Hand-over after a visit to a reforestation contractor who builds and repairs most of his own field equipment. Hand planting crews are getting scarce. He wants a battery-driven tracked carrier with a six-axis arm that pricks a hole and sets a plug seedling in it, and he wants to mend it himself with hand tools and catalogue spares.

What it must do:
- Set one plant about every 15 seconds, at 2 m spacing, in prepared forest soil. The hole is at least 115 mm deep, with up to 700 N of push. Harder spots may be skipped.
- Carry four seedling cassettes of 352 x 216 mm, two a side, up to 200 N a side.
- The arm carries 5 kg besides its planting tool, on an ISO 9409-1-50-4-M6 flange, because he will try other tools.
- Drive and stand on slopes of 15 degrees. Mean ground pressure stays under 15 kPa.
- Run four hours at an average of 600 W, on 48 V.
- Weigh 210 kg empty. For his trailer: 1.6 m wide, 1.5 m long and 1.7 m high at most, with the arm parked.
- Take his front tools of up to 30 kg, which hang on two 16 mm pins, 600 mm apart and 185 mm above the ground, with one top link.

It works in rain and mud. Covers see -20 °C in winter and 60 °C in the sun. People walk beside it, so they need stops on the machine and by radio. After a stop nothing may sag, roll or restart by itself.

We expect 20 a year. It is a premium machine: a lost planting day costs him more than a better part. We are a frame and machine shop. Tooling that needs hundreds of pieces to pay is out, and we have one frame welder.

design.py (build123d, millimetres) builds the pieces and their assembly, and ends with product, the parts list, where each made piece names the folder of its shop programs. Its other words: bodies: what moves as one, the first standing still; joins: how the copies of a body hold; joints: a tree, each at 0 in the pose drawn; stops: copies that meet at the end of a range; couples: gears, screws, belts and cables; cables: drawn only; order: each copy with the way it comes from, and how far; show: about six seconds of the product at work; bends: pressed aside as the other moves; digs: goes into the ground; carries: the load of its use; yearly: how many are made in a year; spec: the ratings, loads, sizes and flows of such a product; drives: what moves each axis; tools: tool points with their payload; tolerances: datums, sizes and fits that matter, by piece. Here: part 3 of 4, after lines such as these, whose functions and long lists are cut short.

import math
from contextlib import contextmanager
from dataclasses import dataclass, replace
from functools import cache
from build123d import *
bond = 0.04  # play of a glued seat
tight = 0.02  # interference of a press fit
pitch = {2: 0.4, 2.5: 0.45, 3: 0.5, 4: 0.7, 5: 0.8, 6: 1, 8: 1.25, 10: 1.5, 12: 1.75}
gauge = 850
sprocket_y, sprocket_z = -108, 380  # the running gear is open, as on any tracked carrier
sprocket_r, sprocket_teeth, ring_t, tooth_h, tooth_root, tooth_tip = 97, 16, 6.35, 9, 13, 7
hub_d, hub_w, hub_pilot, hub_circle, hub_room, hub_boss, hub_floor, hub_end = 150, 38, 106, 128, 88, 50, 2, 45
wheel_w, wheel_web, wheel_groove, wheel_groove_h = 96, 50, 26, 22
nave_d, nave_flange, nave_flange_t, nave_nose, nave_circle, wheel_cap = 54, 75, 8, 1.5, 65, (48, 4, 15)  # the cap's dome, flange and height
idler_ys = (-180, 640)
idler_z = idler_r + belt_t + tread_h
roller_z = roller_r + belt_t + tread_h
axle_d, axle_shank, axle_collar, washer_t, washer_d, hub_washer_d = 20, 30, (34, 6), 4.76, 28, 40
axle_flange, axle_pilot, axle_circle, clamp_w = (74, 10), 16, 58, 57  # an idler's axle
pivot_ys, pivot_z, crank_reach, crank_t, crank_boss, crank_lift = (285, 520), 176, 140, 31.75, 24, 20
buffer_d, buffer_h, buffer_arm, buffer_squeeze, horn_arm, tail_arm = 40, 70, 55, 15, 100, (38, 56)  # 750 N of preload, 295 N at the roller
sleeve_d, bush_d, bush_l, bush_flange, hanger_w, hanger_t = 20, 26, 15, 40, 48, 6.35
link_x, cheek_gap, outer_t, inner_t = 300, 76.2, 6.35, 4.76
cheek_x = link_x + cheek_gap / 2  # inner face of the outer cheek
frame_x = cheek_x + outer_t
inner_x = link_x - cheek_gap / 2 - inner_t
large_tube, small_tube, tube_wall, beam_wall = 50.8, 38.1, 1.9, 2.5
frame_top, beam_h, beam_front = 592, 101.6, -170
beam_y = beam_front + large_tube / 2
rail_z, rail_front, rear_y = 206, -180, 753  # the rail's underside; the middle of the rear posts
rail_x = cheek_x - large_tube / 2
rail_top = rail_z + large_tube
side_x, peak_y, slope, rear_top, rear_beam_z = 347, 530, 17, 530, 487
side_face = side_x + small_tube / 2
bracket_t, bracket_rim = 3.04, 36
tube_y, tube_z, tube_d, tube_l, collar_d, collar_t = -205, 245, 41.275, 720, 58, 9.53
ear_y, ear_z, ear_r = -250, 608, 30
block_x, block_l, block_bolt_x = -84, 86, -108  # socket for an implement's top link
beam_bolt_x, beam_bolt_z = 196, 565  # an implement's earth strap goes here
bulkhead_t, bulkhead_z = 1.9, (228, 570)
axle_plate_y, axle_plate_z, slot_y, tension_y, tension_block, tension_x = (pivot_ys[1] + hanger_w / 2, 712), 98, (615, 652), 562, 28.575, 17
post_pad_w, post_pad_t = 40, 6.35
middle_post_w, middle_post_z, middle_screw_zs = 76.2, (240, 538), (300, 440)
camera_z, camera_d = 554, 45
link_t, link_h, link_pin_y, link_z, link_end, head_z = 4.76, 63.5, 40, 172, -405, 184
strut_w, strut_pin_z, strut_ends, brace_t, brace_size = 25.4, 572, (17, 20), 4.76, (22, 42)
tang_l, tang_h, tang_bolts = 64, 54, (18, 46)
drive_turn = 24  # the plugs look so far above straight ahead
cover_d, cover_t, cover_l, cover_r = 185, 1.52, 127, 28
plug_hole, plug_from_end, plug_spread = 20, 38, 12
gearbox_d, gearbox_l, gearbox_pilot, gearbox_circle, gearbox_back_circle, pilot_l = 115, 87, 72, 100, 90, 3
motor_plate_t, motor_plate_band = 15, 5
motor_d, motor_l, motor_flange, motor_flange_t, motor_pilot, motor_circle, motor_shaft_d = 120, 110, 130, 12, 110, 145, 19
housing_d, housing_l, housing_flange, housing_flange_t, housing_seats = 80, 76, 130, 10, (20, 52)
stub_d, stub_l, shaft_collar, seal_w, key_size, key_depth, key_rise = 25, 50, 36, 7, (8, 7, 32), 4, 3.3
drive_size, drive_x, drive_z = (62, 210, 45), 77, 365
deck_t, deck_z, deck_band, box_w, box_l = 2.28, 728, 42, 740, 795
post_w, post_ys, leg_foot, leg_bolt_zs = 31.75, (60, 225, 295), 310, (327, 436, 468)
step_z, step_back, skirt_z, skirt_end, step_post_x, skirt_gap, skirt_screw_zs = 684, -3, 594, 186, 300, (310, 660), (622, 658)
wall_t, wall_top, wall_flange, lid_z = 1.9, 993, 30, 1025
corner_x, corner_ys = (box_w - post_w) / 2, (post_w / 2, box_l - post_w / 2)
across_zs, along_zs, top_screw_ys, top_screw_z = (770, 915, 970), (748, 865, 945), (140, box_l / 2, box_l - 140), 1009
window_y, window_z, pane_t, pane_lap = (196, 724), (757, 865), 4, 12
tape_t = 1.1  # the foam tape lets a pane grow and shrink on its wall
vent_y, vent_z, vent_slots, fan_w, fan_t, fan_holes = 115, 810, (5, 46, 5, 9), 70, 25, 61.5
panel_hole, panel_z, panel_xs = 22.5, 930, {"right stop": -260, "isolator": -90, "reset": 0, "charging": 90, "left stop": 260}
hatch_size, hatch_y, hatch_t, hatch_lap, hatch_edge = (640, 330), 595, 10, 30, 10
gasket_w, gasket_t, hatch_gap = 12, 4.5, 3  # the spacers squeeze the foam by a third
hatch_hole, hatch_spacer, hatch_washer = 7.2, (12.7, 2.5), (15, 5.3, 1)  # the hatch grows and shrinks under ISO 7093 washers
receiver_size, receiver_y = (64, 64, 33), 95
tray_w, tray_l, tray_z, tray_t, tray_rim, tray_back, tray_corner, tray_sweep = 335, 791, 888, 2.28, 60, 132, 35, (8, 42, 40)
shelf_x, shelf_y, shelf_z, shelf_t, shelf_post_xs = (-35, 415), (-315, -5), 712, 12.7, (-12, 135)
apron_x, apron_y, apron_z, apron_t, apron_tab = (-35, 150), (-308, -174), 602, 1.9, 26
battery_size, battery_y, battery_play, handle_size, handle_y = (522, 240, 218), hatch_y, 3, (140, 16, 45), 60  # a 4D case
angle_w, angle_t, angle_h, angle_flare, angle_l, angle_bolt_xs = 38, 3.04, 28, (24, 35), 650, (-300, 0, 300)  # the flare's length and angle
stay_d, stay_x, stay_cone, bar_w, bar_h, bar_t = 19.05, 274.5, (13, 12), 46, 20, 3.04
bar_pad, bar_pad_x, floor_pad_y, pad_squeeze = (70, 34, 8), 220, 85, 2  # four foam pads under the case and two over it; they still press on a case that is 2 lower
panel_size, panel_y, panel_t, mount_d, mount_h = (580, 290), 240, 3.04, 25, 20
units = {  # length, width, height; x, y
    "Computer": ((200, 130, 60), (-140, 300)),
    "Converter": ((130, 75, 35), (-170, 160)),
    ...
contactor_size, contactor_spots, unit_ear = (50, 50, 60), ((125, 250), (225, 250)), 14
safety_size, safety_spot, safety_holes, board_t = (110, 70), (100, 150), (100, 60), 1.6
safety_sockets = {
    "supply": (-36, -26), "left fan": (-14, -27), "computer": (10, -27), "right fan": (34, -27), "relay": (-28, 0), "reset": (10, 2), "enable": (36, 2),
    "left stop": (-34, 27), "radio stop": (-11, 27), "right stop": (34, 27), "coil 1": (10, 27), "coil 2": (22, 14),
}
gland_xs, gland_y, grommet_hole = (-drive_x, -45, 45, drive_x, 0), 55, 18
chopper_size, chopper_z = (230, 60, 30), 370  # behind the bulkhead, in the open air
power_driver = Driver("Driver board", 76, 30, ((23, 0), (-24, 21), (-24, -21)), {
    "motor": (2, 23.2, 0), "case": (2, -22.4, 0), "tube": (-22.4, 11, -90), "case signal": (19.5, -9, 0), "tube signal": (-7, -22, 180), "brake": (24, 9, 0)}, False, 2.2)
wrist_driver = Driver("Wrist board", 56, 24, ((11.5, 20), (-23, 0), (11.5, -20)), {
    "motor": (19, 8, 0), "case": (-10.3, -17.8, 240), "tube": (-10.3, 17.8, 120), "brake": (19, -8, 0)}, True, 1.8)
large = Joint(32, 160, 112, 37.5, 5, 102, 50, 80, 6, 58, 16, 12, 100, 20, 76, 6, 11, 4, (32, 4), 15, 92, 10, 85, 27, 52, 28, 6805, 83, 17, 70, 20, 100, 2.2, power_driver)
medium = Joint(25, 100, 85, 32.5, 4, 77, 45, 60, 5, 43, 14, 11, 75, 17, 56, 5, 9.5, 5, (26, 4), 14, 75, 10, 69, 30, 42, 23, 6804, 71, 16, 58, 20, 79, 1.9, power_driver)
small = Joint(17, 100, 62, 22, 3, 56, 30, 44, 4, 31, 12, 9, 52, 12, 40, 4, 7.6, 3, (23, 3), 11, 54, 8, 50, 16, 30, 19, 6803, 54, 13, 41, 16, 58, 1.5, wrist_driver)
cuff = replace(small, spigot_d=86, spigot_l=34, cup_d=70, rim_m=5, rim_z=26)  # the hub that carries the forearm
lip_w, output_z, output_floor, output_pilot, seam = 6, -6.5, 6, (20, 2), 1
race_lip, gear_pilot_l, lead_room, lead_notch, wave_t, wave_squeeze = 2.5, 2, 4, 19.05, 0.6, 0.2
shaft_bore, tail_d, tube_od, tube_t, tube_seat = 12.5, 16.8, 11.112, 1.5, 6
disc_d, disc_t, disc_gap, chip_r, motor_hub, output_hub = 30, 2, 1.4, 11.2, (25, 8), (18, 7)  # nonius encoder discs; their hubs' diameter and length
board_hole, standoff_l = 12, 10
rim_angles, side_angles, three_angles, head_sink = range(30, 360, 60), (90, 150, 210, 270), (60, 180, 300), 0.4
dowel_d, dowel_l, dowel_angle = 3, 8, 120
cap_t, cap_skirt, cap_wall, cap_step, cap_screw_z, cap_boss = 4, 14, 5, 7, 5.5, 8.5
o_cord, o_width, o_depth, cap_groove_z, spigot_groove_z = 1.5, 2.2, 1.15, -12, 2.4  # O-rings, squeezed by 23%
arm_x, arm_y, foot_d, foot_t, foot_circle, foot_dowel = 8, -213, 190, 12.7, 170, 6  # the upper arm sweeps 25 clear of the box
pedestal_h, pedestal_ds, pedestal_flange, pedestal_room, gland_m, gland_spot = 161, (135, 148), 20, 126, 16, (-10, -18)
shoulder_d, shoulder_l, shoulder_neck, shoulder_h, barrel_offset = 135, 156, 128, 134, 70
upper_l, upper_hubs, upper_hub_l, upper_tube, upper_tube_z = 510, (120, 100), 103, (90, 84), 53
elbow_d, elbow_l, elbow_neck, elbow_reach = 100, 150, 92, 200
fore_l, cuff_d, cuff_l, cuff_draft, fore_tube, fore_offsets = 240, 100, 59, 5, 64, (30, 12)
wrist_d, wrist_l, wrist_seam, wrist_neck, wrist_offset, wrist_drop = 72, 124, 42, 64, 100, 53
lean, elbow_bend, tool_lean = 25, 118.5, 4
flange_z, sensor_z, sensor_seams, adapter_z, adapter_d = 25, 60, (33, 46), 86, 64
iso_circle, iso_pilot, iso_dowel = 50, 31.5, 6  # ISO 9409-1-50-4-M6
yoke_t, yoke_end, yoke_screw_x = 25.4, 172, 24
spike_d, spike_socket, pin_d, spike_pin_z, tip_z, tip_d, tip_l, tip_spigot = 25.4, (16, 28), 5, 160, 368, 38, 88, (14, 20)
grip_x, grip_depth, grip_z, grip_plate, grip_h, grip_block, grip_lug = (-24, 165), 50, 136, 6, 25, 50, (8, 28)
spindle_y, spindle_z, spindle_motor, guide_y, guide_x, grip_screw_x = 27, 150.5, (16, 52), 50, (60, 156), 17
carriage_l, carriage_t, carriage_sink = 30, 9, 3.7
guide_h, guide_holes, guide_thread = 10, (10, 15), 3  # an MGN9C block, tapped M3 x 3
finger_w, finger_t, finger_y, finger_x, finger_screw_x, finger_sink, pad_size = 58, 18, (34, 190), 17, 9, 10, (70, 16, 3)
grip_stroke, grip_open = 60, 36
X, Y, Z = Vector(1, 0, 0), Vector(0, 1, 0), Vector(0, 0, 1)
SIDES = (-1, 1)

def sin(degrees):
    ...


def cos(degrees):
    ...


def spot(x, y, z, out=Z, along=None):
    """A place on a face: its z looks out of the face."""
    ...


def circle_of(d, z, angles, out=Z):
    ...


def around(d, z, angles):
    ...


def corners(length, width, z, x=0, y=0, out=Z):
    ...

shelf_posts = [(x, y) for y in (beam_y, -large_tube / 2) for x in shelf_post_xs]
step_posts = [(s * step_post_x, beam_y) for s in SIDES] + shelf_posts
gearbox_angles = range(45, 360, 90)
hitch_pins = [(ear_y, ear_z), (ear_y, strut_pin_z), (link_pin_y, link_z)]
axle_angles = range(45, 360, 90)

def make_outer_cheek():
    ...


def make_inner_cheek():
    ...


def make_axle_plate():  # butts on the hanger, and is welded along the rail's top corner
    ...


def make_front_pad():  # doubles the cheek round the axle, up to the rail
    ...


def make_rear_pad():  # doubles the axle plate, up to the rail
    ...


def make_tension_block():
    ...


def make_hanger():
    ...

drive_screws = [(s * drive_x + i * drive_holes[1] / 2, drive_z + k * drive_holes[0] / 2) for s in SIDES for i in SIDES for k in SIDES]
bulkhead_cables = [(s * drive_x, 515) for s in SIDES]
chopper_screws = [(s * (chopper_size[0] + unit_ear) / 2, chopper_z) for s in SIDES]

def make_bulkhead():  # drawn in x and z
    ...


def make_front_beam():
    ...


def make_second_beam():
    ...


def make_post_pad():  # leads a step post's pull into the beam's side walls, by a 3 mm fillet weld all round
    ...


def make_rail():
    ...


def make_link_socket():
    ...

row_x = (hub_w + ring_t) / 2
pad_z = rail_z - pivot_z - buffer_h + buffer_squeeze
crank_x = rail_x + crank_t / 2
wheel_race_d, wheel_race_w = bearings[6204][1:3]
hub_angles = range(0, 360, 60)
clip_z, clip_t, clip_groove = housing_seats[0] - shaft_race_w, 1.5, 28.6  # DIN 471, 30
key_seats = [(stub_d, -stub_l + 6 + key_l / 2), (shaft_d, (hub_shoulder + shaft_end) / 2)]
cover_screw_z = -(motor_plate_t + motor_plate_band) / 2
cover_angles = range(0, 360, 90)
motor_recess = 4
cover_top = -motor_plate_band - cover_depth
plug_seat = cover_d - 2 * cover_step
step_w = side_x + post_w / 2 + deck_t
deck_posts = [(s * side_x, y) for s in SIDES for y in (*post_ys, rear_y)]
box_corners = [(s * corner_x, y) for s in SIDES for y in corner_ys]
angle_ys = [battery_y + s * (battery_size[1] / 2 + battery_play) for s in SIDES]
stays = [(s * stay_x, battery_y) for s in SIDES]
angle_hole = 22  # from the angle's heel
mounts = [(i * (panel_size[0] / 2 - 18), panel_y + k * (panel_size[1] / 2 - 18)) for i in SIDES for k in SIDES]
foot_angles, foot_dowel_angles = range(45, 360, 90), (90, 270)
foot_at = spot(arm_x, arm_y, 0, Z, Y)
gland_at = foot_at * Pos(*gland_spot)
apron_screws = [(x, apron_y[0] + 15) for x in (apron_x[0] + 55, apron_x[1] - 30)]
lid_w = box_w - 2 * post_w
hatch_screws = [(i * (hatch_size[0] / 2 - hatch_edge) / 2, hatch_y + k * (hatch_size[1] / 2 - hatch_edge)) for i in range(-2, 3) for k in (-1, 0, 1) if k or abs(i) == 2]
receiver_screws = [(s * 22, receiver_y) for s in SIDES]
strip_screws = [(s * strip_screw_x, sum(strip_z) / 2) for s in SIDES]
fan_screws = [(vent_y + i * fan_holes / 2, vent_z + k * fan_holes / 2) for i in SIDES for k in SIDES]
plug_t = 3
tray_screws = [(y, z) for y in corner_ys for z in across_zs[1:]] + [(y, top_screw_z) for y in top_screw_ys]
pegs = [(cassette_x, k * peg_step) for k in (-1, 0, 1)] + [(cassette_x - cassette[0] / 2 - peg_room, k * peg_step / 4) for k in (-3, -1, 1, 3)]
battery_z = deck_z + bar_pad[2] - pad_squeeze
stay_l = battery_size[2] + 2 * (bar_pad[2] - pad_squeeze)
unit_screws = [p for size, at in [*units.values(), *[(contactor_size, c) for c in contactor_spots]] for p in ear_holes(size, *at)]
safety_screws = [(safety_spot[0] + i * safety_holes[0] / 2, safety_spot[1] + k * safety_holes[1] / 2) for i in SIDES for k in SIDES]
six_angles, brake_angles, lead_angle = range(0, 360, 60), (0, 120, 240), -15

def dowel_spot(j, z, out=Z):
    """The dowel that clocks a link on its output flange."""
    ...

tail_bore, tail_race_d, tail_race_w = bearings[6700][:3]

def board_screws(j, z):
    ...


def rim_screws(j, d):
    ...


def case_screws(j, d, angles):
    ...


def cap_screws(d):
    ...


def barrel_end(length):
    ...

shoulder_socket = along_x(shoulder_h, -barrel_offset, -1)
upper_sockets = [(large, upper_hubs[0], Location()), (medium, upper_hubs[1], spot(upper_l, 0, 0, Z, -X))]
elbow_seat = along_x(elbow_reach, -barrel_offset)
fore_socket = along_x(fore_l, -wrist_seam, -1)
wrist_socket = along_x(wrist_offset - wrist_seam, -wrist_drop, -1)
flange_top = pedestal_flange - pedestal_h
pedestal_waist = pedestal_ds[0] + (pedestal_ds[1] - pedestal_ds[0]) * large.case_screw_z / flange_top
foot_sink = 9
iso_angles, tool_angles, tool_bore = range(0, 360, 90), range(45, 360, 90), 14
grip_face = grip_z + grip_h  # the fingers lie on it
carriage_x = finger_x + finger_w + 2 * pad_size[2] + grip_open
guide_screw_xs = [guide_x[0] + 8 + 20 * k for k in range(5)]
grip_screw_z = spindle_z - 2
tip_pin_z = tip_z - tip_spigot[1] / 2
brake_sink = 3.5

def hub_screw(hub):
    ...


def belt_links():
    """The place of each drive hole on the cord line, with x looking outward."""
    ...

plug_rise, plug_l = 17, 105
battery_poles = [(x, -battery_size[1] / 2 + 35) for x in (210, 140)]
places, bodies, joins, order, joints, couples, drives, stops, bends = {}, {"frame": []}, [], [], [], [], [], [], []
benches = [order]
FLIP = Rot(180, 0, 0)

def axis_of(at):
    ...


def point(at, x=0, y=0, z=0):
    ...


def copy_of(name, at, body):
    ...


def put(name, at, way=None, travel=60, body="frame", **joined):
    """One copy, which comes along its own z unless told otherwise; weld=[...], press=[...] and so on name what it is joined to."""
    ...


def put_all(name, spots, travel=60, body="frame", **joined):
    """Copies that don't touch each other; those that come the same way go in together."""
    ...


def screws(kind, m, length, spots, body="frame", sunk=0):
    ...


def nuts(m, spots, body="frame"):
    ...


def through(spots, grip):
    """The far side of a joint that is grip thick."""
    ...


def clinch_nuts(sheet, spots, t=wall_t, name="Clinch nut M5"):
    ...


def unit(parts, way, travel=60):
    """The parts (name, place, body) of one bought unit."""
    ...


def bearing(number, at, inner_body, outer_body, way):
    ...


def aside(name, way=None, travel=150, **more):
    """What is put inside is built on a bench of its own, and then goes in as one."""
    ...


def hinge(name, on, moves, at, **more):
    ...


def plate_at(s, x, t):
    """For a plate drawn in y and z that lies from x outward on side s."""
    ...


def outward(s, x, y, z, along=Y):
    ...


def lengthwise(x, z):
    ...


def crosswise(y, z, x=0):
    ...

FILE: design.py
# Screws in tapped holes are set with medium locking compound; on the arm's radial screws it also seals thread and head
# The laps of the box, the wheel caps and the arm's foot are bedded in sealant
# Dowels (m6 in reamed H7) and clinch nuts are drawn at their nominal sizes


def weld_frame():
    """Gas metal arc welds; the frame is powder coated afterwards."""
    front = put("Front beam", crosswise(beam_y, frame_top - beam_h / 2), Z)
    inner = [put("Inner cheek", plate_at(s, inner_x, inner_t), -Z, 200, weld=[front]) for s in SIDES]
    second = put("Second beam", crosswise(-large_tube / 2, frame_top - large_tube / 2), Z, 120, weld=inner)
    put("Bulkhead", spot(0, bulkhead_t, 0, -Y, X), Y, 150, weld=[second, *inner])
    for x, y in step_posts:
        put("Post pad", Pos(x, y, frame_top), weld=[front if y == beam_y else second])
    put("Link socket", crosswise(beam_y, frame_top + large_tube / 2, block_x), Z, weld=[front])
    outer, rails = [], []
    for s in SIDES:
        outer.append(put("Outer cheek", plate_at(s, cheek_x, outer_t), s * X, 100, weld=[front, second]))
        rails.append(put("Rail", lengthwise(s * rail_x, rail_z + large_tube / 2), Y, 1000, weld=outer[-1:]))
        plate = put("Axle plate", plate_at(s, cheek_x, outer_t), s * X, weld=rails[-1:])
        put("Tension block", spot(s * (frame_x + tension_block / 2), tension_y, idler_z, Y, s * X), s * X, weld=[plate])
        for name, host in (("Front pad", outer[-1]), ("Rear pad", plate)):
            put(name, plate_at(s, cheek_x - outer_t, outer_t), -Z, 120, weld=[host, rails[-1]])
        for y in pivot_ys:
            for k in SIDES:
                hosts = [rails[-1], plate] if (y, k) == (pivot_ys[1], s) else rails[-1:]
                put("Hanger", crosswise(y, pivot_z, s * rail_x + k * (large_tube + hanger_t) / 2 - hanger_t / 2), -Z, 80, weld=hosts)
    collars = [put("Tube collar", outward(-s, -inner_x, tube_y, tube_z), -s * X, weld=[cheek]) for s, cheek in zip(SIDES, inner)]
    put("Cross tube", crosswise(tube_y, tube_z, -tube_l / 2), X, 760, weld=[*outer, *collars])
    low = put("Low rear beam", crosswise(rear_y, rail_top + small_tube / 2), Z, weld=rails)
    posts = [put("Rear post", Pos(s * side_x, rear_y), weld=[low]) for s in SIDES]
    for s, rail, post in zip(SIDES, rails, posts):
        put("Rail gusset", spot(0, rear_y + small_tube / 2 + (bracket_t if s > 0 else 0), 0, -s * Y, s * X), Y, weld=[rail, low, post])
    put("High rear beam", crosswise(rear_y, rear_beam_z), Y, weld=posts)
    for s, post in zip(SIDES, posts):
        top = put("Top rail", lengthwise(s * side_x, frame_top - small_tube / 2), Z, weld=[second])
        sloping = put("Slope rail", spot(s * side_x, peak_y, frame_top - small_tube / 2 / cos(slope), Vector(0, cos(slope), -sin(slope)), Vector(0, sin(slope), cos(slope))), s * X, weld=[top, post])
        put("Side bracket", plate_at(s, side_face, bracket_t), s * X, weld=[top, sloping, post])


def fit_posts():
    below = lambda posts: [spot(x, y, frame_top - beam_wall, -Z) for x, y in posts]
    put_all("Step post", [Pos(x, y, frame_top + post_pad_t) for x, y in step_posts])
    put_all("Skirt post", [Pos(s * side_x, post_ys[0], frame_top) for s in SIDES])
    put_all("Deck post", [Pos(s * side_x, y, frame_top) for s in SIDES for y in post_ys[1:]])
    screws("Cap screw", 8, 25, below(step_posts), sunk=beam_h)
    for s in SIDES:
        copies = [copy_of("Cap screw M8x16", at, "frame") for at in below([(s * side_x, y) for y in post_ys])]
        order.append({"put": copies, "path": [[0, 0, -64], [-s * 80, 0, 0], [0, 0, 250]]})
    put_all("Rear leg", [Pos(s * side_x, rear_y, leg_foot) for s in SIDES], 150)
    for s in SIDES:
        bolts = [spot(s * side_x, rear_y - small_tube / 2, z, -Y) for z in leg_bolt_zs]
        order.append({"put": [copy_of("Bolt M8x50", at, "frame") for at in bolts], "path": [[0, -60, 0], [-s * 80, 0, 0], [0, 0, 350]]})
        nuts(8, through(bolts, small_tube))
    bolts = [spot(block_bolt_x, beam_front, frame_top + large_tube / 2, -Y), spot(beam_bolt_x, beam_front, beam_bolt_z, -Y)]
    screws("Bolt", 8, 65, bolts)
    nuts(8, through(bolts, large_tube))


def fit_shelf():
    put("Step", Pos(0, 0, step_z), travel=200)
    screws("Button screw", 8, 16, [spot(x, y, step_z) for x, y in step_posts[:2]])
    screws("Button screw", 5, 20, [spot(s * step_w, post_ys[0], z, s * X) for s in SIDES for z in skirt_screw_zs])
    put_all("Shelf riser", [Pos(x, y, step_z) for x, y in shelf_posts])
    with aside("shelf", Z):
        shelf = put("Shelf", Pos(0, 0, shelf_z))
        put_all("Dowel 6x32", [foot_at * s for s in circle_of(foot_circle, shelf_z - 8, foot_dowel_angles)], press=[shelf])
        put("Gland", gland_at * spot(0, 0, shelf_z - shelf_t, -Z))
        with aside("apron", -Z):
            apron = put("Apron", Pos(0, 0, shelf_z - shelf_t))
            clinch_nuts(apron, [spot(x, y, shelf_z - shelf_t) for x, y in apron_screws], apron_t)
        screws("Sunk screw", 5, 20, [spot(x, y, shelf_z - 0.1) for x, y in apron_screws])
    screws("Sunk screw", 8, 45, [spot(x, y, shelf_z - 0.1) for x, y in shelf_posts])


def fit_wheel(name, body, on, s, y, z):
    """A hub on two sealed bearings, drawn against its axle's shoulder by the end bolt; the cap's screws clamp the wheel to it."""
    at, out, web = outward(s, gauge / 2, y, z), s * X, wheel_web / 2
    with aside(body, out):
        hub = put("Wheel hub", at, body=body)
        first = bearing(6204, at * Pos(0, 0, -web), on, body, -out)
        put("Wheel seal", at * Pos(0, 0, -web - nave_flange_t) * FLIP, body=body, press=[hub])
        put("Wheel spacer", at * Pos(0, 0, wheel_race_w - web), out, 90, on)
        second = bearing(6204, at * Pos(0, 0, web - wheel_race_w), on, body, out)
        wheel = put(name, at, travel=90, body=body)
    joins.extend([outer, hub, "press"] for inner, outer in (first, second))
    put("Axle washer", at * Pos(0, 0, web), body=on)
    screws("Bolt", 10, 25, [at * Pos(0, 0, web + washer_t)], on)
    put("Wheel cap", at * Pos(0, 0, web), body=body)
    screws("Cap screw", 4, 60, [at * p for p in circle_of(nave_circle, web + wheel_cap[1], axle_angles)], body)
    hinge(body, on, body, spot(s * gauge / 2, y, z, X))
    return wheel


def fit_idler_axle(s, y):
    back = outward(-s, outer_t - cheek_x, y, idler_z)
    put("Idler axle", outward(s, frame_x, y, idler_z))
    put("Axle clamp", back, travel=15)
    screws("Bolt", 8, 30, [back * p for p in circle_of(axle_circle, washer_t, axle_angles)])


def fit_roller_axle(s, y, body):
    back = outward(-s, crank_t - crank_x, y, roller_z)
    put("Roller axle", outward(s, crank_x, y, roller_z), body=body)
    put("Axle washer", back, travel=15, body=body)
    screws("Bolt", 10, 25, [back * Pos(0, 0, washer_t)], body)


def fit_wheels(s, side):
    wheels = {}
    for end, y in zip(("front", "rear"), idler_ys):
        if end == "rear":  # the screw pushes the axle back in its slots, and the jam nut keeps the setting
            push = lambda y: spot(s * (frame_x + tension_x), y, idler_z, -Y, Z)
            put("Jam nut M12", push(tension_y - tension_block / 2))
            screws("Bolt", 12, 100, [push(y - axle_shank / 2 - 100)])
        wheels[f"{side} {end} idler"] = fit_wheel("Idler", f"{side} {end} idler", "frame", s, y, idler_z)
    for end, y in zip(("front", "rear"), pivot_ys):
        body, at = f"{side} {end} crank", crosswise(y, pivot_z, s * rail_x)
        with aside(body, -Z):
            crank = put("Crank", at * Pos(0, 0, -crank_t / 2), body=body)
            put_all("Crank bush", [outward(k, k * s * rail_x + crank_t / 2, y, pivot_z) for k in SIDES], body=body, press=[crank])
            put("Pivot sleeve", at * Pos(0, 0, -large_tube / 2))
            buffer = put("Buffer", Pos(s * rail_x, y - buffer_arm, pivot_z + pad_z), body=body)
            fit_roller_axle(s, y - crank_reach, body)
        pin = [outward(s, cheek_x + hanger_t, y, pivot_z)]
        screws("Bolt", 12, 80, pin)
        nuts(12, through(pin, large_tube + 2 * hanger_t))
        hinge(body, "frame", body, at * FLIP, range=[0, crank_lift])
        rail = f"Rail-{SIDES.index(s) + 1}"
        stops.extend({"joint": body, "at": angle, "between": [crank, rail]} for angle in (0, crank_lift))
        bends.append([buffer, rail])
        wheels[f"{side} {end} roller"] = fit_wheel("Roller", f"{side} {end} roller", body, s, y - crank_reach, roller_z)
    return wheels


def drive_at(s):
    """On the outer cheek's inner face, with x toward the plugs."""
    return outward(s, cheek_x, sprocket_y, sprocket_z, Vector(0, -cos(drive_turn), sin(drive_turn)))


def cover_at(s):
    return drive_at(s) * Pos(0, 0, cover_top - gearbox_l)


def plugs_at(s):
    return [cover_at(s) * p * Rot(0, 0, 180) for p in around(plug_seat, plug_from_end, (-plug_spread, plug_spread))]


def fit_drive(s, side):
    """Motor, gearbox and sprocket of one track."""
    at, out, body, rotor = drive_at(s), s * X, f"{side} track", f"{side} motor"
    back = at * Pos(0, 0, -gearbox_l)
    face = back * Pos(0, 0, -motor_plate_t)
    link = belt_links()[0] * Pos(0, 0.5)
    tooth = (link.position - Vector(sprocket_y, sprocket_z)).normalized()
    wheel = lambda x: outward(s, x, sprocket_y, sprocket_z, Vector(0, tooth.X, tooth.Y))
    with aside(f"{side} gearmotor", path=[list(-out * 100), [-s * 100, -350, 0]]):
        gearbox, output, sun = unit([("Gearbox", at, "frame"), ("Gearbox output", wheel(cheek_x), body), ("Gearbox sun", at, rotor)], out)
        put("Motor plate", back, -out)
        screws("Sunk screw", 8, 25, [back * p for p in circle_of(gearbox_back_circle, motor_recess - motor_plate_t + 0.1, cover_angles, -Z)])
        motor, shaft = unit([("Track motor", face, "frame"), ("Track motor shaft", face, rotor)], -out)
        screws("Cap screw", 8, 25, [face * p for p in circle_of(motor_circle, -motor_flange_t, gearbox_angles, -Z)])
        cover = put("Motor cover", cover_at(s), -out, 140)
        screws("Button screw", 4, 10, [back * p for p in around(cover_d, cover_screw_z, cover_angles)])
    on = wheel(frame_x)
    with aside(f"{side} sprocket bearing", out):
        housing = put("Bearing housing", at * Pos(0, 0, outer_t))
        rings = [bearing(6206, on * Pos(0, 0, z), body, "frame", way) for z, way in ((clip_z, -out), (housing_seats[1], out))]
        axle = put("Sprocket shaft", on, travel=150, body=body)
        joins.extend(j for inner, outer in rings for j in ([inner, axle, "press"], [outer, housing, "press"]))
        put("Sprocket seal", on * Pos(0, 0, housing_l), travel=70, press=[housing])
        put("Circlip", on * Pos(0, 0, clip_z - clip_t), -out, 70, body, snap=[axle])
        put_all("Key", [on * spot(d / 2 - key_depth, 0, z, X, Z) for d, z in key_seats], 20, body, press=[axle])  # N9 seats, drawn without their interference
    screws("Cap screw", 8, 35, [at * p for p in circle_of(gearbox_circle, outer_t + housing_flange_t, gearbox_angles)])
    middle = wheel(gauge / 2)
    with aside(f"{side} sprocket", out):
        put("Sprocket hub", middle, body=body)
        sprocket = [put("Sprocket ring", middle * Pos(0, 0, k * row_x - ring_t / 2), k * out, body=body) for k in SIDES][1]
        bolts = [middle * p for p in circle_of(hub_circle, row_x + ring_t / 2, hub_angles)]
        screws("Bolt", 8, 65, bolts, body)
        nuts(8, through(bolts, hub_w + 2 * ring_t), body)
    put("Hub washer", middle * Pos(0, 0, hub_end), body=body)
    screws("Bolt", 10, 25, [middle * Pos(0, 0, hub_end + washer_t)], body)
    axis = spot(s * gauge / 2, sprocket_y, sprocket_z, X)
    hinge(body, "frame", body, axis)
    hinge(rotor, "frame", rotor, axis)
    couples.append({"follows": rotor, "drive": body, "ratio": 25, "between": [sun, output], "unit": True})
    drives.append({"joint": body, "by": [motor, shaft], "rated": 55, "peak": 150, "speed": 720, "brake": True})
    return cover, sprocket


def fit_hitch(s):
    with aside(f"hitch link {SIDES.index(s) + 1}", -Y, 600):
        put("Hitch head", spot(s * link_x, link_end, head_z, -Y, X))
        for k in SIDES:
            put("Link plate", spot(s * link_x + k * (strut_w + link_t) / 2 - link_t / 2, 0, 0, X, Y), k * X)
        bolts = [outward(s, link_x + strut_w / 2 + link_t, link_end + y, head_z) for y in tang_bolts]
        screws("Bolt", 10, 50, bolts)
        nuts(10, through(bolts, strut_w + 2 * link_t))
    put("Long spacer", outward(s, link_x - strut_w / 2, link_pin_y, link_z), -Z)
    for x in (link_x - cheek_gap / 2, link_x + strut_w / 2 + link_t):
        put("Short spacer", outward(s, x, link_pin_y, link_z), -Z)
    with aside(f"strut {SIDES.index(s) + 1}", Z, 500):
        strut = put("Strut", Pos(s * link_x, ear_y))
        put("Strut brace", spot(s * (link_x - strut_w / 2), ear_y - s * brace_t / 2, strut_pin_z - 14, s * Y, -s * X), -s * X, weld=[strut])
        put_all("Long spacer", [outward(s, link_x - strut_w / 2, ear_y, z) for z in (link_z, strut_pin_z)], 30)
    for x in (link_x - cheek_gap / 2, link_x + strut_w / 2):
        put("Long spacer", outward(s, x, ear_y, strut_pin_z), -Y)
    pins = [outward(s, frame_x, y, z) for y, z in hitch_pins[1:]]
    screws("Bolt", 12, 110, pins)
    nuts(12, through(pins, frame_x - inner_x))
    pin = [outward(s, link_x + strut_w / 2 + link_t, ear_y, link_z)]
    screws("Bolt", 12, 55, pin, sunk=40)
    nuts(12, through(pin, strut_w + 2 * link_t))
    for x, t in ((frame_x, outer_t), (inner_x + inner_t, inner_t)):  # bolts kept in the spare holes
        screws("Bolt", 12, 25, [outward(s, x, ear_y, ear_z)])
        nuts(12, through([outward(s, x, ear_y, ear_z)], t))
    put("Tube plug", outward(s, tube_l / 2, tube_y, tube_z), travel=20, press=["Cross tube-1"])


def drive_unit_at(s):
    return spot(s * drive_x, 0, drive_z, -Y, Z)


def fit_chopper():
    put("Brake chopper", spot(0, bulkhead_t, chopper_z, Y))
    bolts = [spot(x, bulkhead_t + 3, z, Y) for x, z in chopper_screws]
    screws("Cap screw", 4, 12, bolts)
    nuts(4, through(bolts, bulkhead_t + 3))


def fit_front(covers):
    for s in SIDES:
        put("Traction drive", drive_unit_at(s), -Y, 30)
    screws("Cap screw", 4, 8, [spot(x, bulkhead_t, z, Y) for x, z in drive_screws], sunk=chopper_size[2] + 10)
    put("Middle post", Pos(0, -large_tube / 2), -Y, 60)
    bolts = [spot(0, -large_tube, z, -Y) for z in middle_screw_zs]
    put_all("Post sleeve", [at * Pos(0, 0, tube_wall - large_tube) for at in bolts])
    screws("Cap screw", 5, 65, bolts)
    nuts(5, through(bolts, large_tube + bulkhead_t))
    put_all("Grommet", [spot(x, bulkhead_t, z, Y) for x, z in bulkhead_cables], 20, snap=["Bulkhead-1"])
    for s, cover in zip(SIDES, covers):
        put_all("Motor plug", plugs_at(s), 20, snap=[cover])
    put("Camera", spot(0, beam_front, camera_z, -Y), travel=90)
    put("Jam nut M20", spot(0, beam_front + large_tube, camera_z, Y), travel=25)


plate_z = deck_z + mount_h + panel_t
rear_face = spot(0, box_l + wall_t, 0, Y, -X)


def wall_at(s):
    return spot(s * box_w / 2, 0, 0, s * X, s * Y)

def fit_box():
    under = lambda points: [spot(x, y, deck_z - deck_t, -Z) for x, y in points]
    with aside("deck", Z):
        put("Deck", Pos(0, 0, deck_z))
        put_all("Corner post", [Pos(x, y, deck_z) for x, y in box_corners])
        screws("Cap screw", 8, 12, under(box_corners))
        put_all("Battery stay", [Pos(x, y, deck_z) for x, y in stays])
        screws("Cap screw", 8, 16, under(stays))
        put_all("Rubber mount", [Pos(x, y, deck_z) for x, y in mounts])
        screws("Cap screw", 6, 10, under(mounts))
        for s, y in zip(SIDES, angle_ys):
            put("Battery angle", spot(0, y, deck_z, s * X, s * Y), Z)
        bolts = [spot(x, y + s * angle_hole, deck_z + angle_t) for s, y in zip(SIDES, angle_ys) for x in angle_bolt_xs]
        screws("Cap screw", 6, 16, bolts)
        nuts(6, through(bolts, angle_t + deck_t))
        glands = under([(x, gland_y) for x in gland_xs])
        put_all("Gland", glands, 20)
        put_all("Gland nut", through(glands, deck_t), 20)
    screws("Button screw", 8, 16, [spot(x, y, deck_z) for x, y in deck_posts])
    with aside("electrics", Z, 300):
        plate = put("Electrics plate", Pos(0, 0, deck_z + mount_h))
        clinch_nuts(plate, [spot(x, y, plate_z) for x, y in unit_screws], panel_t, "Clinch nut M4")
        for name, (size, (x, y)) in units.items():
            put(name, Pos(x, y, plate_z))
        put_all("Contactor", [Pos(x, y, plate_z) for x, y in contactor_spots])
        screws("Cap screw", 4, 10, [spot(x, y, plate_z + 3) for x, y in unit_screws])
        put_all("Standoff", [Pos(x, y, plate_z) for x, y in safety_screws])
        put("Safety board", Pos(*safety_spot, plate_z + standoff_l))
        screws("Cap screw", 2.5, 6, [spot(x, y, plate_z + standoff_l + board_t) for x, y in safety_screws])
    screws("Cap screw", 6, 10, [spot(x, y, plate_z) for x, y in mounts])
    for s, name in zip(SIDES, ("Left wall", "Right wall")):
        inside = box_w / 2 - wall_t
        with aside(name.lower(), s * X):
            sheet = put(name, wall_at(s))
            clinch_nuts(sheet, [spot(s * corner_x, y - k * post_w / 2, z, k * Y) for k, y in zip(SIDES, corner_ys) for z in along_zs])
            window = outward(-s, -inside, sum(window_y) / 2, sum(window_z) / 2)
            tape = put("Pane tape", window, glue=[sheet])
            put("Pane", window * Pos(0, 0, tape_t), glue=[tape])
            put("Fan", outward(-s, -inside, vent_y, vent_z))
            bolts = [outward(s, box_w / 2, y, z) for y, z in fan_screws]
            screws("Button screw", 4, 35, bolts)
            nuts(4, through(bolts, wall_t + fan_t))
        screws("Button screw", 5, 40, [spot(s * corner_x, y + k * post_w / 2, z, k * Y) for k, y in zip(SIDES, corner_ys) for z in along_zs])
    for k, name, at in zip(SIDES, ("Front wall", "Rear wall"), (spot(0, -wall_t, 0, -Y, X), rear_face)):
        y = corner_ys[k > 0]
        with aside(name.lower(), Y if k > 0 else Z, 330):
            sheet = put(name, at)
            clinch_nuts(sheet, [outward(s, box_w / 2 - post_w, y, z) for s in SIDES for z in across_zs])
            if k > 0:
                spots = [at * Pos(x, panel_z) for x in panel_xs.values()]
                for device, p in zip(("Stop button", "Isolator", "Reset button", "Charging socket", "Stop button"), spots):
                    put(device, p)
                put_all("Panel nut", through(spots, wall_t))
            else:
                put("Wall strip", at)
                bolts = [at * Pos(x, z, wall_t) for x, z in strip_screws]
                screws("Button screw", 4, 10, bolts)
                nuts(4, through(bolts, 2 * wall_t))
        screws("Button screw", 5, 40, [outward(s, box_w / 2, y, across_zs[0]) for s in SIDES])
    for s in SIDES:
        rail = put("Box rail", spot(s * (lid_w + post_w) / 2, box_l * (s < 0), wall_top + post_w / 2, s * Y, Z), Z)
        put_all("Rail sleeve", [outward(s, lid_w / 2 + beam_wall, y, top_screw_z) for y in top_screw_ys], 40)
        screws("Cap screw", 8, 12, [spot(s * (lid_w + post_w) / 2, y, wall_top + beam_wall) for y in corner_ys])
        put_all("Rail plug", [spot(s * (lid_w + post_w) / 2, y, wall_top + post_w / 2, k * Y) for k, y in zip(SIDES, (plug_t, box_l - plug_t))], 20, press=[rail])
        put_all("Hole plug", [spot(s * (lid_w + post_w) / 2, y, wall_top + post_w) for y in corner_ys], 20, press=[rail])
    with aside("lid", Z):
        lid = put("Lid", Pos(0, 0, lid_z))
        clinch_nuts(lid, [spot(x, y, lid_z) for x, y in hatch_screws] + [outward(s, lid_w / 2, y, top_screw_z) for s in SIDES for y in top_screw_ys], name="Blind clinch nut")
        put("Satellite receiver", Pos(0, receiver_y, lid_z))
        screws("Cap screw", 4, 8, [spot(x, y, lid_z - wall_t, -Z) for x, y in receiver_screws])
        put("Hatch gasket", Pos(0, hatch_y, lid_z), glue=[lid])
    for s, side in zip(SIDES, ("left", "right")):
        at = spot(s * box_w / 2, box_l / 2, tray_z, Z, s * X)
        with aside(f"{side} tray", s * X):
            floor = put("Tray floor", at)
            edge = put("Tray rim", at, weld=[floor])
            put_all("Tray peg", [at * Pos(x, y) for x, y in pegs], weld=[floor])
            put("Tray sign", at * spot(tray_w, 0, tray_rim / 2, X), glue=[edge])
        screws("Button screw", 5, 40, [outward(s, box_w / 2 + tray_t, y, z) for y, z in tray_screws])


def fit_battery():
    """It goes in last, through the hatch."""
    put_all("Battery pad", corners(2 * bar_pad_x, 2 * floor_pad_y, deck_z, y=battery_y), 330, glue=["Deck-1"])
    put("Battery", Pos(0, battery_y, battery_z), travel=330)
    with aside("battery bar", Z):
        bar = put("Battery bar", Pos(0, battery_y, deck_z + stay_l))
        put_all("Battery pad", [spot(s * bar_pad_x, battery_y, deck_z + stay_l, -Z) for s in SIDES], 10, glue=[bar])
    screws("Cap screw", 8, 16, [spot(x, y, deck_z + stay_l + bar_t) for x, y in stays], sunk=70)
    with aside("hatch", Z):
        hatch = put("Hatch", Pos(0, hatch_y, lid_z + hatch_gap))
        put_all("Hatch spacer", [spot(x, y, lid_z + hatch_gap, -Z) for x, y in hatch_screws], 10, glue=[hatch])
    seats = [spot(x, y, lid_z + hatch_gap + hatch_t) for x, y in hatch_screws]
    put_all("Wide washer M5", seats, 10)
    screws("Button screw", 5, 20, [s * Pos(0, 0, hatch_washer[2]) for s in seats])


def fit_encoder(name, at, bore, hub, way, body):
    """Its set screw lets it come off again, and the board and brake with it."""
    put(name, at, way, 30, body)
    screws("Set screw", 3, 4, [at * s * Pos(0, 0, 4 - (hub[0] - bore) / 2) for s in hub_screw(hub)], body)


def fit_cartridge(name, j, at, link, housing, output, host, d, angles, screw_l, hub=False):
    """A joint's cartridge, built aside and slid into the host casting. at and link are the places of the two bodies, housing and output."""
    rotor, n, out = f"{name} rotor", j.size, Vector(axis_of(at))
    here = lambda spots: [at * s for s in spots]
    with aside(f"{name} cartridge", out, 220):
        case = put(f"Motor case {n}", at, body=housing)
        put(f"Lead grommet {n}", at * around(j.case_d + 1.6, j.floor + lead_room / 2, [lead_angle])[0], travel=10, body=housing, press=[case])
        stator = put(f"Stator {n}", at, body=housing, glue=[case])
        put(f"Wave washer {n}", at * Pos(0, 0, j.floor - j.race_w - wave_t), travel=70, body=housing)
        with aside(f"{name} rotor", out, 120):
            shaft = put(f"Rotor shaft {n}", at, body=rotor)
            magnets = put(f"Rotor {n}", at, body=rotor, glue=[shaft])
            rings = [bearing(j.bearing, at * Pos(0, 0, z), rotor, housing, way) for z, way in ((j.floor - j.race_w, -out), (j.front_race, out))]
            tail = bearing(6700, at * Pos(0, 0, j.shaft_end), output, rotor, -out)
        shield = put(f"Bearing shield {n}", at, body=housing)
        put(f"Rotor seal {n}", at * Pos(0, 0, j.gear_back + gear_pilot_l - j.seal[1]) * FLIP, out, body=housing, press=[shield])
        joins.extend([*([inner, shaft, "press"] for inner, outer in rings), [rings[1][1], shield, "press"], [tail[1], shaft, "press"]])
        gear, spline, cam = unit([(f"Gear case {n}", at, housing), (f"Flexspline {n}", link, output), (f"Wave generator {n}", at, rotor)], out)
        joins.append([cam, shaft, "glue"])
        screws("Cap screw", j.gear_m, j.gear_screw_l, here(circle_of(j.gear_circle, j.gear_front, six_angles)), housing)
        brake, disc = unit([(f"Brake {n}", at, housing), (f"Brake disc {n}", at, rotor)], -out)
        joins.append([disc, shaft, "glue"])
        screws("Cap screw", 3, j.brake_screw_l, here(circle_of(j.brake_circle, j.brake_back + brake_sink, brake_angles, -Z)), housing)
        fit_encoder("Motor encoder ring", at * Pos(0, 0, j.shaft_end), tail_d, motor_hub, -out, rotor)
        put_all("Standoff", here(board_screws(j, j.brake_back)), body=housing)
        put(j.driver.name, at * spot(0, 0, j.board_z, -Z, X), body=housing)
        screws("Cap screw", 2.5, 6, here(board_screws(j, j.board_z - board_t)), housing)
        with aside(f"{name} output", out, 170):
            flange = put(f"Output flange {n}", link, body=output)
            put(f"Cable tube {n}", at * Pos(0, 0, j.tube_end), -out, body=output, glue=[flange])
            put("Dowel 3x8", link * dowel_spot(j, j.spigot_l - dowel_l / 2 - 1), body=output, press=[flange])
            put("Tube grommet", link * Pos(0, 0, output_z + output_floor), travel=30, body=output, press=[flange])
        if not hub:
            screws("Cap screw", j.out_m, j.out_screw_l, [link * s for s in circle_of(j.out_circle, output_z + output_floor, six_angles)], output, 20)
        fit_encoder("Output encoder ring", at * Pos(0, 0, j.tube_end + output_hub[1]) * FLIP, tail_bore - tight, output_hub, -out, output)
    screws("Sunk screw", j.rim_m, screw_l, here(case_screws(j, d, angles)), housing)
    put(f"Joint seal {n}", at, body=housing, press=[host])
    put(f"O-ring {j.spigot_d - 3}", link * Pos(0, 0, spigot_groove_z + o_width / 2), travel=30, body=output)
    hinge(rotor, housing, rotor, at)
    couples.append({"follows": rotor, "drive": name, "ratio": -j.ratio, "between": [cam, spline], "unit": True})
    rated, peak, speed = {32: (190, 300, 100), 25: (70, 110, 125), 17: (22, 37, 180)}[n]  # through a gear of 75%: 10 and 16 A, 5.2 and 8.2 A, 4.7 and 7.9 A
    drives.append({"joint": name, "by": [stator, magnets], "rated": rated, "peak": peak, "speed": speed, "brake": True})


def fit_cap(name, d, at, body):
    with aside(f"{body} {name.lower()}", axis_of(at)):
        put(name, at, body=body)
        put(f"O-ring {d - cap_step - 3}", at * Pos(0, 0, cap_groove_z + o_width / 2), axis_of(at * FLIP), 30, body)
    screws("Sunk screw", 3, 8, [at * s for s in cap_screws(d)], body)


def rim(j, d, at, length, body):
    screws("Sunk screw", j.rim_m, length, [at * s for s in rim_screws(j, d)], body)


# Each joint's own place: its output looks along z, and its housing's neck along x
foot_z = shelf_z + foot_t
upper_way = Vector(sin(lean), 0, cos(lean))
fore_way = Vector(sin(lean + elbow_bend), 0, cos(lean + elbow_bend))
tool_way = Vector(-sin(tool_lean), 0, -cos(tool_lean))
base_at = foot_at * Pos(0, 0, foot_z + pedestal_h)
shoulder_at = base_at * shoulder_socket.inverse()
upper_at = spot(*shoulder_at.position, Y, upper_way)
elbow_out = upper_at * upper_sockets[1][2]
elbow_at = spot(*elbow_out.position, Y, fore_way)
roll_at = elbow_at * elbow_seat
forearm_at = roll_at * Rot(0, 0, 180) * fore_socket.inverse()
cuff_at = forearm_at * fore_socket
pitch_out = spot(*forearm_at.position, -Y, tool_way)
wrist_at = pitch_out * wrist_socket.inverse()
tool_at = wrist_at * Rot(0, 0, 90)


def fit_arm():
    put("Foot ring", foot_at * Pos(0, 0, shelf_z))
    with aside("pedestal", Z):  # its board is plugged from below, on a loop of the supply, before it is set down
        pedestal = put("Pedestal", base_at)
        fit_cartridge("base", large, base_at, base_at, "frame", "shoulder", pedestal, pedestal_waist - head_sink, rim_angles, 25)
    screws("Cap screw", 8, 35, [base_at * s for s in circle_of(foot_circle, flange_top - foot_sink, foot_angles)])
    shoulder = put("Shoulder", shoulder_at, Z, body="shoulder")
    rim(large, shoulder_neck, base_at, 25, "shoulder")
    fit_cartridge("shoulder", large, shoulder_at, upper_at, "shoulder", "upper arm", shoulder, shoulder_d, side_angles, 20)
    fit_cap("Shoulder cap", shoulder_d, shoulder_at * barrel_end(shoulder_l), "shoulder")
    put("Upper arm", upper_at, body="upper arm")
    rim(large, upper_hubs[0], upper_at, 20, "upper arm")
    with aside("elbow", -Y):
        elbow = put("Elbow", elbow_at, body="elbow")
        fit_cartridge("roll", small, roll_at, cuff_at, "elbow", "forearm", elbow, elbow_neck, rim_angles, 20, hub=True)  # plugged first; its cores hang out of the barrel
        fit_cartridge("elbow", medium, elbow_at, elbow_out, "elbow", "upper arm", elbow, elbow_d, side_angles, 16)
        fit_cap("Elbow cap", elbow_d, elbow_at * barrel_end(elbow_l), "elbow")
    rim(medium, upper_hubs[1], elbow_out, 20, "upper arm")
    for (j, d, at), name in zip(upper_sockets, ("Lower hub cap", "Upper hub cap")):
        fit_cap(name, d, upper_at * at * Pos(0, 0, upper_hub_l), "upper arm")
    hub = put("Cuff hub", cuff_at, body="forearm")
    screws("Cap screw", small.out_m, 30, [cuff_at * s for s in circle_of(small.out_circle, small.spigot_l + output_floor, six_angles)], "forearm", 20)
    put("Dowel 3x8", cuff_at * dowel_spot(cuff, cuff.spigot_l - dowel_l / 2 - 1), body="forearm", press=[hub])
    put(f"O-ring {cuff.spigot_d - 3}", cuff_at * Pos(0, 0, spigot_groove_z + o_width / 2), travel=45, body="forearm")
    forearm = put("Forearm", forearm_at, fore_way, body="forearm")
    rim(cuff, cuff_d, cuff_at, 16, "forearm")
    fit_cartridge("pitch", small, forearm_at, pitch_out, "forearm", "wrist", forearm, wrist_d, side_angles, 10)
    fit_cap("Forearm cap", wrist_d, forearm_at * barrel_end(wrist_l), "forearm")
    wrist = put("Wrist", wrist_at, -Y, body="wrist")
    rim(small, wrist_neck, pitch_out, 12, "wrist")
    fit_cartridge("flange", small, wrist_at, tool_at, "wrist", "tool", wrist, wrist_d, side_angles, 10)
    fit_cap("Wrist cap", wrist_d, wrist_at * barrel_end(wrist_l), "wrist")
    bent = 180 + tool_lean - lean - elbow_bend
    hinge("base", "frame", "shoulder", base_at, range=[-180, 180])
    hinge("shoulder", "shoulder", "upper arm", shoulder_at, range=[-135 - lean, 135 - lean])
    hinge("elbow", "upper arm", "elbow", elbow_at, range=[-150 - elbow_bend, 150 - elbow_bend])
    hinge("roll", "elbow", "forearm", roll_at, range=[-180, 180])
    hinge("pitch", "forearm", "wrist", forearm_at * FLIP, range=[-120 - bent, 120 - bent])
    hinge("flange", "wrist", "tool", wrist_at, range=[-180, 180])


def fit_tool():
    at, out, front, right = tool_at, tool_way, Plane(tool_at).y_dir, Plane(tool_at).x_dir
    here = lambda spots: [at * s for s in spots]
    flange = put("Tool flange", at, body="tool")
    rim(small, wrist_d, at, 16, "tool")
    put_all("Dowel 6x12", here(circle_of(iso_circle, flange_z - 6, tool_angles[:1])), body="tool", press=[flange])
    put("Force sensor", at, body="tool")
    screws("Cap screw", 6, 16, here(circle_of(iso_circle, flange_z + 9, iso_angles)), "tool", 30)
    with aside("yoke", out):
        put("Tool adapter", at, body="tool")
        yoke = put("Yoke", at, body="tool")
        screws("Cap screw", 5, 20, here(spot(s * yoke_screw_x, 0, sensor_z + 15, -Z) for s in SIDES), "tool")
    screws("Cap screw", 6, 30, here(circle_of(iso_circle, adapter_z - 7, tool_angles)), "tool", 70)
    with aside("spike", out):
        shaft = put("Spike shaft", at, body="tool")
        tip = put("Spike tip", at * Pos(0, 0, tip_z), body="tool")
        put("Spring pin", at * spot(0, 0, tip_pin_z, -Y), body="tool", press=[shaft, tip])
    put("Spring pin", at * spot(0, 0, spike_pin_z, -Y), body="tool", press=[yoke, shaft])
    with aside("gripper", front):
        put("Gripper body", at, body="tool")
        rail = at * Pos(0, guide_y, grip_z + grip_plate)
        unit([("Guide rail", rail, "tool"), ("Guide block", rail * Pos(carriage_x, 0), "finger")], out)
        for covered in (False, True):  # the block is slid aside for the screws under it
            screws("Cap screw", 3, 8, [rail * Pos(x, 0, 3) for x in guide_screw_xs if (abs(x - carriage_x) < 18) == covered], "tool")
        benches[-1][-1]["aside"] = {"Guide block-1": list(-right * grip_open)}
        carriage = put("Carriage", at * Pos(carriage_x, 0), body="finger")
        screws("Cap screw", 3, 8, here(corners(*guide_holes, grip_face - carriage_sink, carriage_x, guide_y)), "finger")
        drive = at * spot(grip_block, spindle_y, spindle_z, X)
        motor, spindle = unit([("Spindle motor", drive, "tool"), ("Spindle", drive, "spindle")], -right, 200)
        screws("Set screw", 4, 6, here([spot(grip_block - 14, spindle_y, spindle_z - spindle_motor[0] / 2 - 6 + bond / 2, -Z)]), "tool")
        for name, x, s, body in (("Fixed finger", finger_x, 1, "tool"), ("Moving finger", carriage_x, -1, "finger")):
            with aside(name.lower(), out):
                finger = put(name, at * Pos(x, 0, grip_face), body=body)
                put("Finger pad", at * spot(x + s * finger_w / 2, finger_y[1] - 8 - pad_size[0] / 2, grip_face + finger_t / 2, s * X), body=body, glue=[finger])
            screws("Cap screw", 4, 16, here(spot(x + k * finger_screw_x, guide_y, grip_face + finger_t - finger_sink) for k in SIDES), body)
    screws("Cap screw", 4, 30, here(spot(s * grip_screw_x, -yoke_t / 2, grip_screw_z, -Y) for s in SIDES), "tool")
    joints.append({"name": "grip", "type": "slide", "on": "tool", "moves": "finger", "at": point(rail, carriage_x), "axis": list(right), "range": [-grip_open, grip_stroke - grip_open]})
    hinge("spindle", "tool", "spindle", drive)
    couples.append({"follows": "spindle", "drive": "grip", "ratio": -360 / pitch[6], "between": [spindle, carriage]})
    drives.append({"joint": "grip", "by": [motor, spindle], "rated": 15, "peak": 30, "speed": 50})  # no brake: the thread locks itself


weld_frame()
fit_posts()
fit_chopper()
for s in SIDES:
    for y in idler_ys:
        fit_idler_axle(s, y)
    fit_hitch(s)
fit_shelf()
covers, running = [], []
for s, side in zip(SIDES, ("left", "right")):
    wheels = fit_wheels(s, side)
    cover, sprocket = fit_drive(s, side)
    covers.append(cover)
    running.append((s, side, wheels, sprocket))
fit_front(covers)
for s, side, wheels, sprocket in running:
    belt = copy_of("Belt", spot(s * gauge / 2, 0, 0, X, Y), "frame")
    order.append({"put": [belt], "in_place": "wound"})  # an endless belt, levered over the wheels with the rear idler slid forward
    couples.extend({"follows": name, "drive": f"{side} track", "between": [wheel, sprocket], "belt": belt} for name, wheel in wheels.items())
fit_arm()
fit_tool()
fit_box()
fit_battery()


# ---------------------------------------------------------------- Cables

cables = []
pack_d, plugged = 8, 5  # an upright core ends so far over the board, inside its socket
upright_plug, flat_plug, flat_signal_plug, flat_h = 17.6, 25, 6, 2.6  # mated: Micro-Fit over the board; XT30, MR30 (with their sleeves) and GH from their place; their middle over the board
core_colours = {-1: "#c0281e plastic", 0: "#8c8c88 plastic", 1: "black rubber"}  # the bus: plus; CAN and enable in a sleeve; minus


def cable(d, *way, finish="black rubber"):
    """way: its corners in turn, each bent at three diameters; a body's name puts the corners after it on that body."""
    body, corners = "frame", []
    for p in way:
        if isinstance(p, str):
            body = p
        else:
            corners.append((body, Vector(p)))
    runs = [(b - a).normalized() for (_, a), (_, b) in zip(corners, corners[1:])]
    points = [(*corners[0], runs[0])]
    for (body, p), a, b in zip(corners[1:], runs, runs[1:] + runs[-1:]):
        back = 3 * d * math.tan(math.radians(a.get_angle(b)) / 2)
        for q, run in ((p - a * back, a), (p + b * back, b)):
            if (q - points[-1][1]).length > 0.3:
                points.append((body, q, run))
    cables.append({"d": d, "finish": finish, "through": [[body, [round(v, 2) for v in p], [round(v, 4) for v in run]] for body, p, run in points]})


def hoop(d, a, b, z, *between, **more):
    """From one upright terminal to another, by way of the height z."""
    cable(d, a, *[(p[0], p[1], z) for p in (a, *between, b)], b, **more)


def over_board(j, at, x, y, h):
    return point(at, x, -y, j.board_z - board_t - h)


def into_plug(j, name, across, d):
    """On the board: the corner from which a core runs straight into its plug, and its end."""
    x, y, way = j.driver.sockets[name]
    x, y = x - across * sin(way), y + across * cos(way)
    if j.driver.upright:
        return [(x, y, upright_plug + 3 * d), (x, y, plugged)]
    length = flat_signal_plug if "signal" in name else flat_plug
    return [(x + run * cos(way), y + run * sin(way), flat_h) for run in (length + 3 * d, length / 3)]


def bus_plug(j, name, k, d):
    return into_plug(j, name if k or j.driver.upright else f"{name} signal", 2.5 * k, d)


def past_board(j, at, r, way, y):
    """From behind the brake, past the board's flat and into a plug; y is where it passes an upright one."""
    corner, behind = way[0], -board_t - standoff_l + 1
    if j.driver.upright:
        way = [(math.sqrt(r**2 - y**2), y, behind), (j.driver.flat - 2.5 + min(0, y + 3) / 2.5, y, corner[2]), *way]
    else:
        out = max(1, j.passing_r / math.hypot(*corner[:2]))
        way = [(corner[0] * out, corner[1] * out, behind), *way]
    return [over_board(j, at, *p) for p in way]


def by_tube(j, at, k, d, shift):
    """Out of the cable tube and round into its plug."""
    way = bus_plug(j, "tube", k, d)
    h = way[0][2] + (0 if j.driver.upright else 6 * d + 0.2)
    return [Vector(over_board(j, at, 0, 0, h)) + shift, *[over_board(j, at, *p) for p in ([] if j.driver.upright else [(*way[0][:2], h)]) + way]]


def by_case(j, at, z, k, d):
    """From the neck along the motor case, and into its plug."""
    r = j.case_d / 2 + (2.5 if j.driver.upright else 5)
    return [point(at, r, -k * (d + 0.05), z), *past_board(j, at, r, bus_plug(j, "case", k, d), 2 * k - 8)]


def wire_arm():
    for j, at, body in ((large, base_at, "frame"), (large, shoulder_at, "shoulder"), (medium, elbow_at, "elbow"), (small, roll_at, "elbow"), (small, forearm_at, "forearm"), (small, wrist_at, "wrist")):
        side, r, z = at * Rot(0, 0, lead_angle), j.case_d / 2 + 2.5, j.stator_back - j.lead_d / 2
        for k in (-1, 0, 1):
            beside, way = k * (j.lead_d + 0.05), into_plug(j, "motor", k * (3 if j.driver.upright else 3.5), j.lead_d)
            straight = [point(side, x, -beside, h) for x, h in ((j.stator_d / 2 - 5, z), (r, z), (r, j.case_back))]
            cable(j.lead_d, body, *straight, *past_board(j, at, r, way, beside - 2), finish=core_colours[-1])
        x, y, _ = j.driver.sockets["brake"]
        for k in SIDES:
            edge = (j.driver.flat + 1, y + k + (-2 if j.driver.upright else 0))
            cable(0.8, body, point(at, edge[0] - 1.5, -edge[1], j.brake_back), *[over_board(j, at, *p) for p in ((*edge, -4), (*edge, 10.5), (x, y + k, 10.5), (x, y + k, plugged))], finish="#2050b0 plastic")
    thick, thin = power_driver.core_d, wrist_driver.core_d
    for k, colour in core_colours.items():
        beside = lambda at, d: Plane(at).y_dir * -k * (d + 0.05)
        leaving = lambda j, at, link, d: by_tube(j, at, k, d, beside(link, d))[::-1]
        on = lambda link, d, *p: Vector(point(link, *p)) + beside(link, d)
        x, y, floor = gland_spot[0] + k * (thick + 0.05), -gland_spot[1], pedestal_h + foot_t + large.board_z - board_t
        loop = [(x, y, floor), (x, y, floor - 9), *[((50 + 2.5 * k) * cos(a), (50 + 2.5 * k) * sin(a), floor - 9 - a / 150) for a in range(0, 271, 45)]]
        way = bus_plug(large, "case", k, thick)
        cable(thick, *[over_board(large, base_at, *p) for p in (*loop, (*way[0][:2], loop[-1][2]), *way)], finish=colour)
        cable(thick, *leaving(large, base_at, shoulder_at, thick), "shoulder", on(shoulder_at, thick, 90, 0, -barrel_offset), *by_case(large, shoulder_at, -90, k, thick), finish=colour)
        cable(thick, "shoulder", *leaving(large, shoulder_at, upper_at, thick), "upper arm", *[on(upper_at, thick, x, 0, upper_tube_z) for x in (0, upper_l)],
              "elbow", *by_tube(medium, elbow_at, k, thick, beside(upper_at, thick)), finish=colour)
        corner, end = bus_plug(small, "case", k, thin)
        cable(thin, "elbow", *by_case(medium, elbow_at, -90, k, thin)[::-1], *[over_board(small, roll_at, *p) for p in ((*corner[:2], 32), end)], finish=colour)
        cable(thin, "elbow", *leaving(small, roll_at, forearm_at, thin), "forearm", on(forearm_at, thin, fore_l - 45, 0, -wrist_seam), *by_case(small, forearm_at, -72, k, thin), finish=colour)
        cable(thin, "forearm", *leaving(small, forearm_at, wrist_at, thin), "wrist", *by_case(small, wrist_at, -wrist_drop, k, thin), finish=colour)
        cable(thin, "wrist", *leaving(small, wrist_at, tool_at, thin), "tool", on(tool_at, thin, 0, 0, flange_z - 3), finish=colour)
    outlet, bow = sensor_z + 10, grip_x[0] - 12
    cable(3, "tool", *[point(tool_at, *p) for p in ((0, 0, sensor_z - 4), (0, 0, outlet), (0, 44, outlet), (bow, spindle_y, grip_z - 25), (bow, spindle_y, spindle_z), (grip_block - spindle_motor[1], spindle_y, spindle_z))])


def terminal(name, x=0, y=0):
    size, at = units[name]
    return (at[0] + x, at[1] + y, plate_z + size[2])


def wire_base():
    red, fuses, low, high = {"finish": "#c0281e plastic"}, lambda x, y: terminal("Fuse block", x, y), plate_z + 95, lid_z - 24
    plus, minus = [(x, battery_y + y, battery_z + battery_size[2] + 10) for x, y in battery_poles]
    backs, device_y = {name: -x for name, x in panel_xs.items()}, box_l + wall_t - 45
    behind = lambda x, z: [(x, device_y - 26, z), (x, device_y - 26, panel_z), (x, device_y, panel_z)]
    aisle = battery_size[0] / 2 + 40  # the cables go round the battery, so that it lifts out
    for d, a, side, x, z, more in ((pack_d, plus, aisle, backs["isolator"] + 5, high - 14, red), (pack_d, fuses(50, 20), aisle + 12, backs["isolator"] - 5, high, red), (6, fuses(-25, 20), -aisle, backs["charging"], high + 10, {})):
        cable(d, a, (*a[:2], z), (side, a[1], z), (side, device_y - 26, z), *behind(x, z), **more)
    hoop(pack_d, minus, fuses(-50, 20), high - 10)
    poles = [[(x + s * 14, y, plate_z + contactor_size[2]) for s in SIDES] for x, y in contactor_spots]
    for a, b in ((fuses(-50, -20), poles[0][0]), (poles[0][1], poles[1][0]), (poles[1][1], terminal("Inrush limiter", 17))):
        hoop(pack_d, a, b, low, **red)
    hoop(pack_d, terminal("Inrush limiter", -17), fuses(50, -20), low + 45, **red)
    hoop(5, fuses(0, 20), terminal("Converter", 45, 20), low + 45, (-30, 355), (-30, 215))
    for s, x, z in zip(SIDES, (-25, 25), (low + 30, low + 15)):
        down = (s * drive_x, gland_y)
        cable(pack_d, fuses(x, -20), (*fuses(x, -20)[:2], z), (*down, z), (*down, bulkhead_cables[0][1]), (s * drive_x, -26, bulkhead_cables[0][1]), (s * drive_x, -26, drive_z + drive_size[1] / 2))
        for plug in plugs_at(s):
            x, y, z = point(plug, plug_l, 0, plug_rise)
            cable(7, point(plug, z=-8), point(plug, z=(motor_d - plug_seat) / 2))
            cable(7, (x, y, z), (s * 22, y, z), (s * 62, -100, z), (s * 62, -drive_size[2], z))
    under, gland = frame_top + 40, point(gland_at)[:2]
    cable(6.5, fuses(0, -20), (*fuses(0, -20)[:2], low), (160, 200, low), (gland_xs[2], gland_y, low), (gland_xs[2], gland_y, under), (*gland, under), (*gland, shelf_z))
    cable(6, fuses(25, 20), (*fuses(25, 20)[:2], low + 60), (gland_xs[4], gland_y, low + 60), (gland_xs[4], gland_y, chopper_z), (gland_xs[4], bulkhead_t + chopper_size[2], chopper_z))
    socket = {name: (safety_spot[0] + x, safety_spot[1] + y, plate_z + standoff_l + board_t + plugged) for name, (x, y) in safety_sockets.items()}
    hoop(4, terminal("Converter", 45, -20), socket["supply"], low - 35)
    hoop(4, socket["computer"], terminal("Computer", 80, -45), low - 15, (70, 165), (-60, 165))
    hoop(4, socket["radio stop"], terminal("Radio stop", 25, -15), low - 35)
    hoop(7, socket["relay"], terminal("Safety relay", 20, -5), low - 40)
    hoop(3, socket["enable"], fuses(12, 0), low - 12)
    for n, (x, y) in enumerate(contactor_spots, 1):
        hoop(4, socket[f"coil {n}"], (x, y - 18, plate_z + contactor_size[2]), low - 20)
    a, x, z = socket["reset"], backs["reset"], panel_z + 22
    cable(3, a, (*a[:2], z), (-aisle - 10, a[1], z), (-aisle - 10, device_y - 16, z), (x, device_y - 16, z), (x, device_y - 16, panel_z), (x, device_y, panel_z))
    for s, side in zip(SIDES, ("left", "right")):
        a, b, x = socket[f"{side} stop"], socket[f"{side} fan"], backs[f"{side} stop"]
        cable(4, a, (*a[:2], panel_z + 10), (s * aisle, a[1], panel_z + 10), (s * aisle, device_y - 32, panel_z), (x, device_y - 26, panel_z), (x, device_y, panel_z))
        corner = (vent_y - fan_w / 2 + 12, vent_z + fan_w / 2 - 3)
        cable(3, b, (*b[:2], corner[1]), (b[0] + s * 30, corner[0], corner[1]), (s * (box_w / 2 - wall_t - fan_t), *corner))
    hoop(3, terminal("Computer", 80, -15), terminal("Tilt sensor"), low - 22)
    hoop(3, terminal("Computer", 80, 15), fuses(-35, 0), low - 10)
    a = terminal("Computer", 50, -45)
    cable(5, a, (*a[:2], low), (gland_xs[1], gland_y, low), (gland_xs[1], gland_y, under), (gland_xs[1], -80, under), (0, -80, camera_z), (0, beam_front + 68, camera_z))
    a = terminal("Computer", 20, -45)
    cable(4, a, (*a[:2], high), (0, receiver_y, high), (0, receiver_y, lid_z))


wire_arm()
wire_base()


if __name__ == "__main__":
    assembly = Compound(children=[
        *[at * make_front_beam() for at in places["Front beam"]],  # Front beam
        *[at * make_inner_cheek() for at in places["Inner cheek"]],  # Inner cheek
        *[at * make_second_beam() for at in places["Second beam"]],  # Second beam
        *[at * make_bulkhead() for at in places["Bulkhead"]],  # Bulkhead
        *[at * make_post_pad() for at in places["Post pad"]],  # Post pad
        *[at * make_link_socket() for at in places["Link socket"]],  # Link socket
        *[at * make_outer_cheek() for at in places["Outer cheek"]],  # Outer cheek
        *[at * make_rail() for at in places["Rail"]],  # Rail
        *[at * make_axle_plate() for at in places["Axle plate"]],  # Axle plate
        *[at * make_tension_block() for at in places["Tension block"]],  # Tension block
        *[at * make_front_pad() for at in places["Front pad"]],  # Front pad
        *[at * make_rear_pad() for at in places["Rear pad"]],  # Rear pad
        *[at * make_hanger() for at in places["Hanger"]],  # Hanger
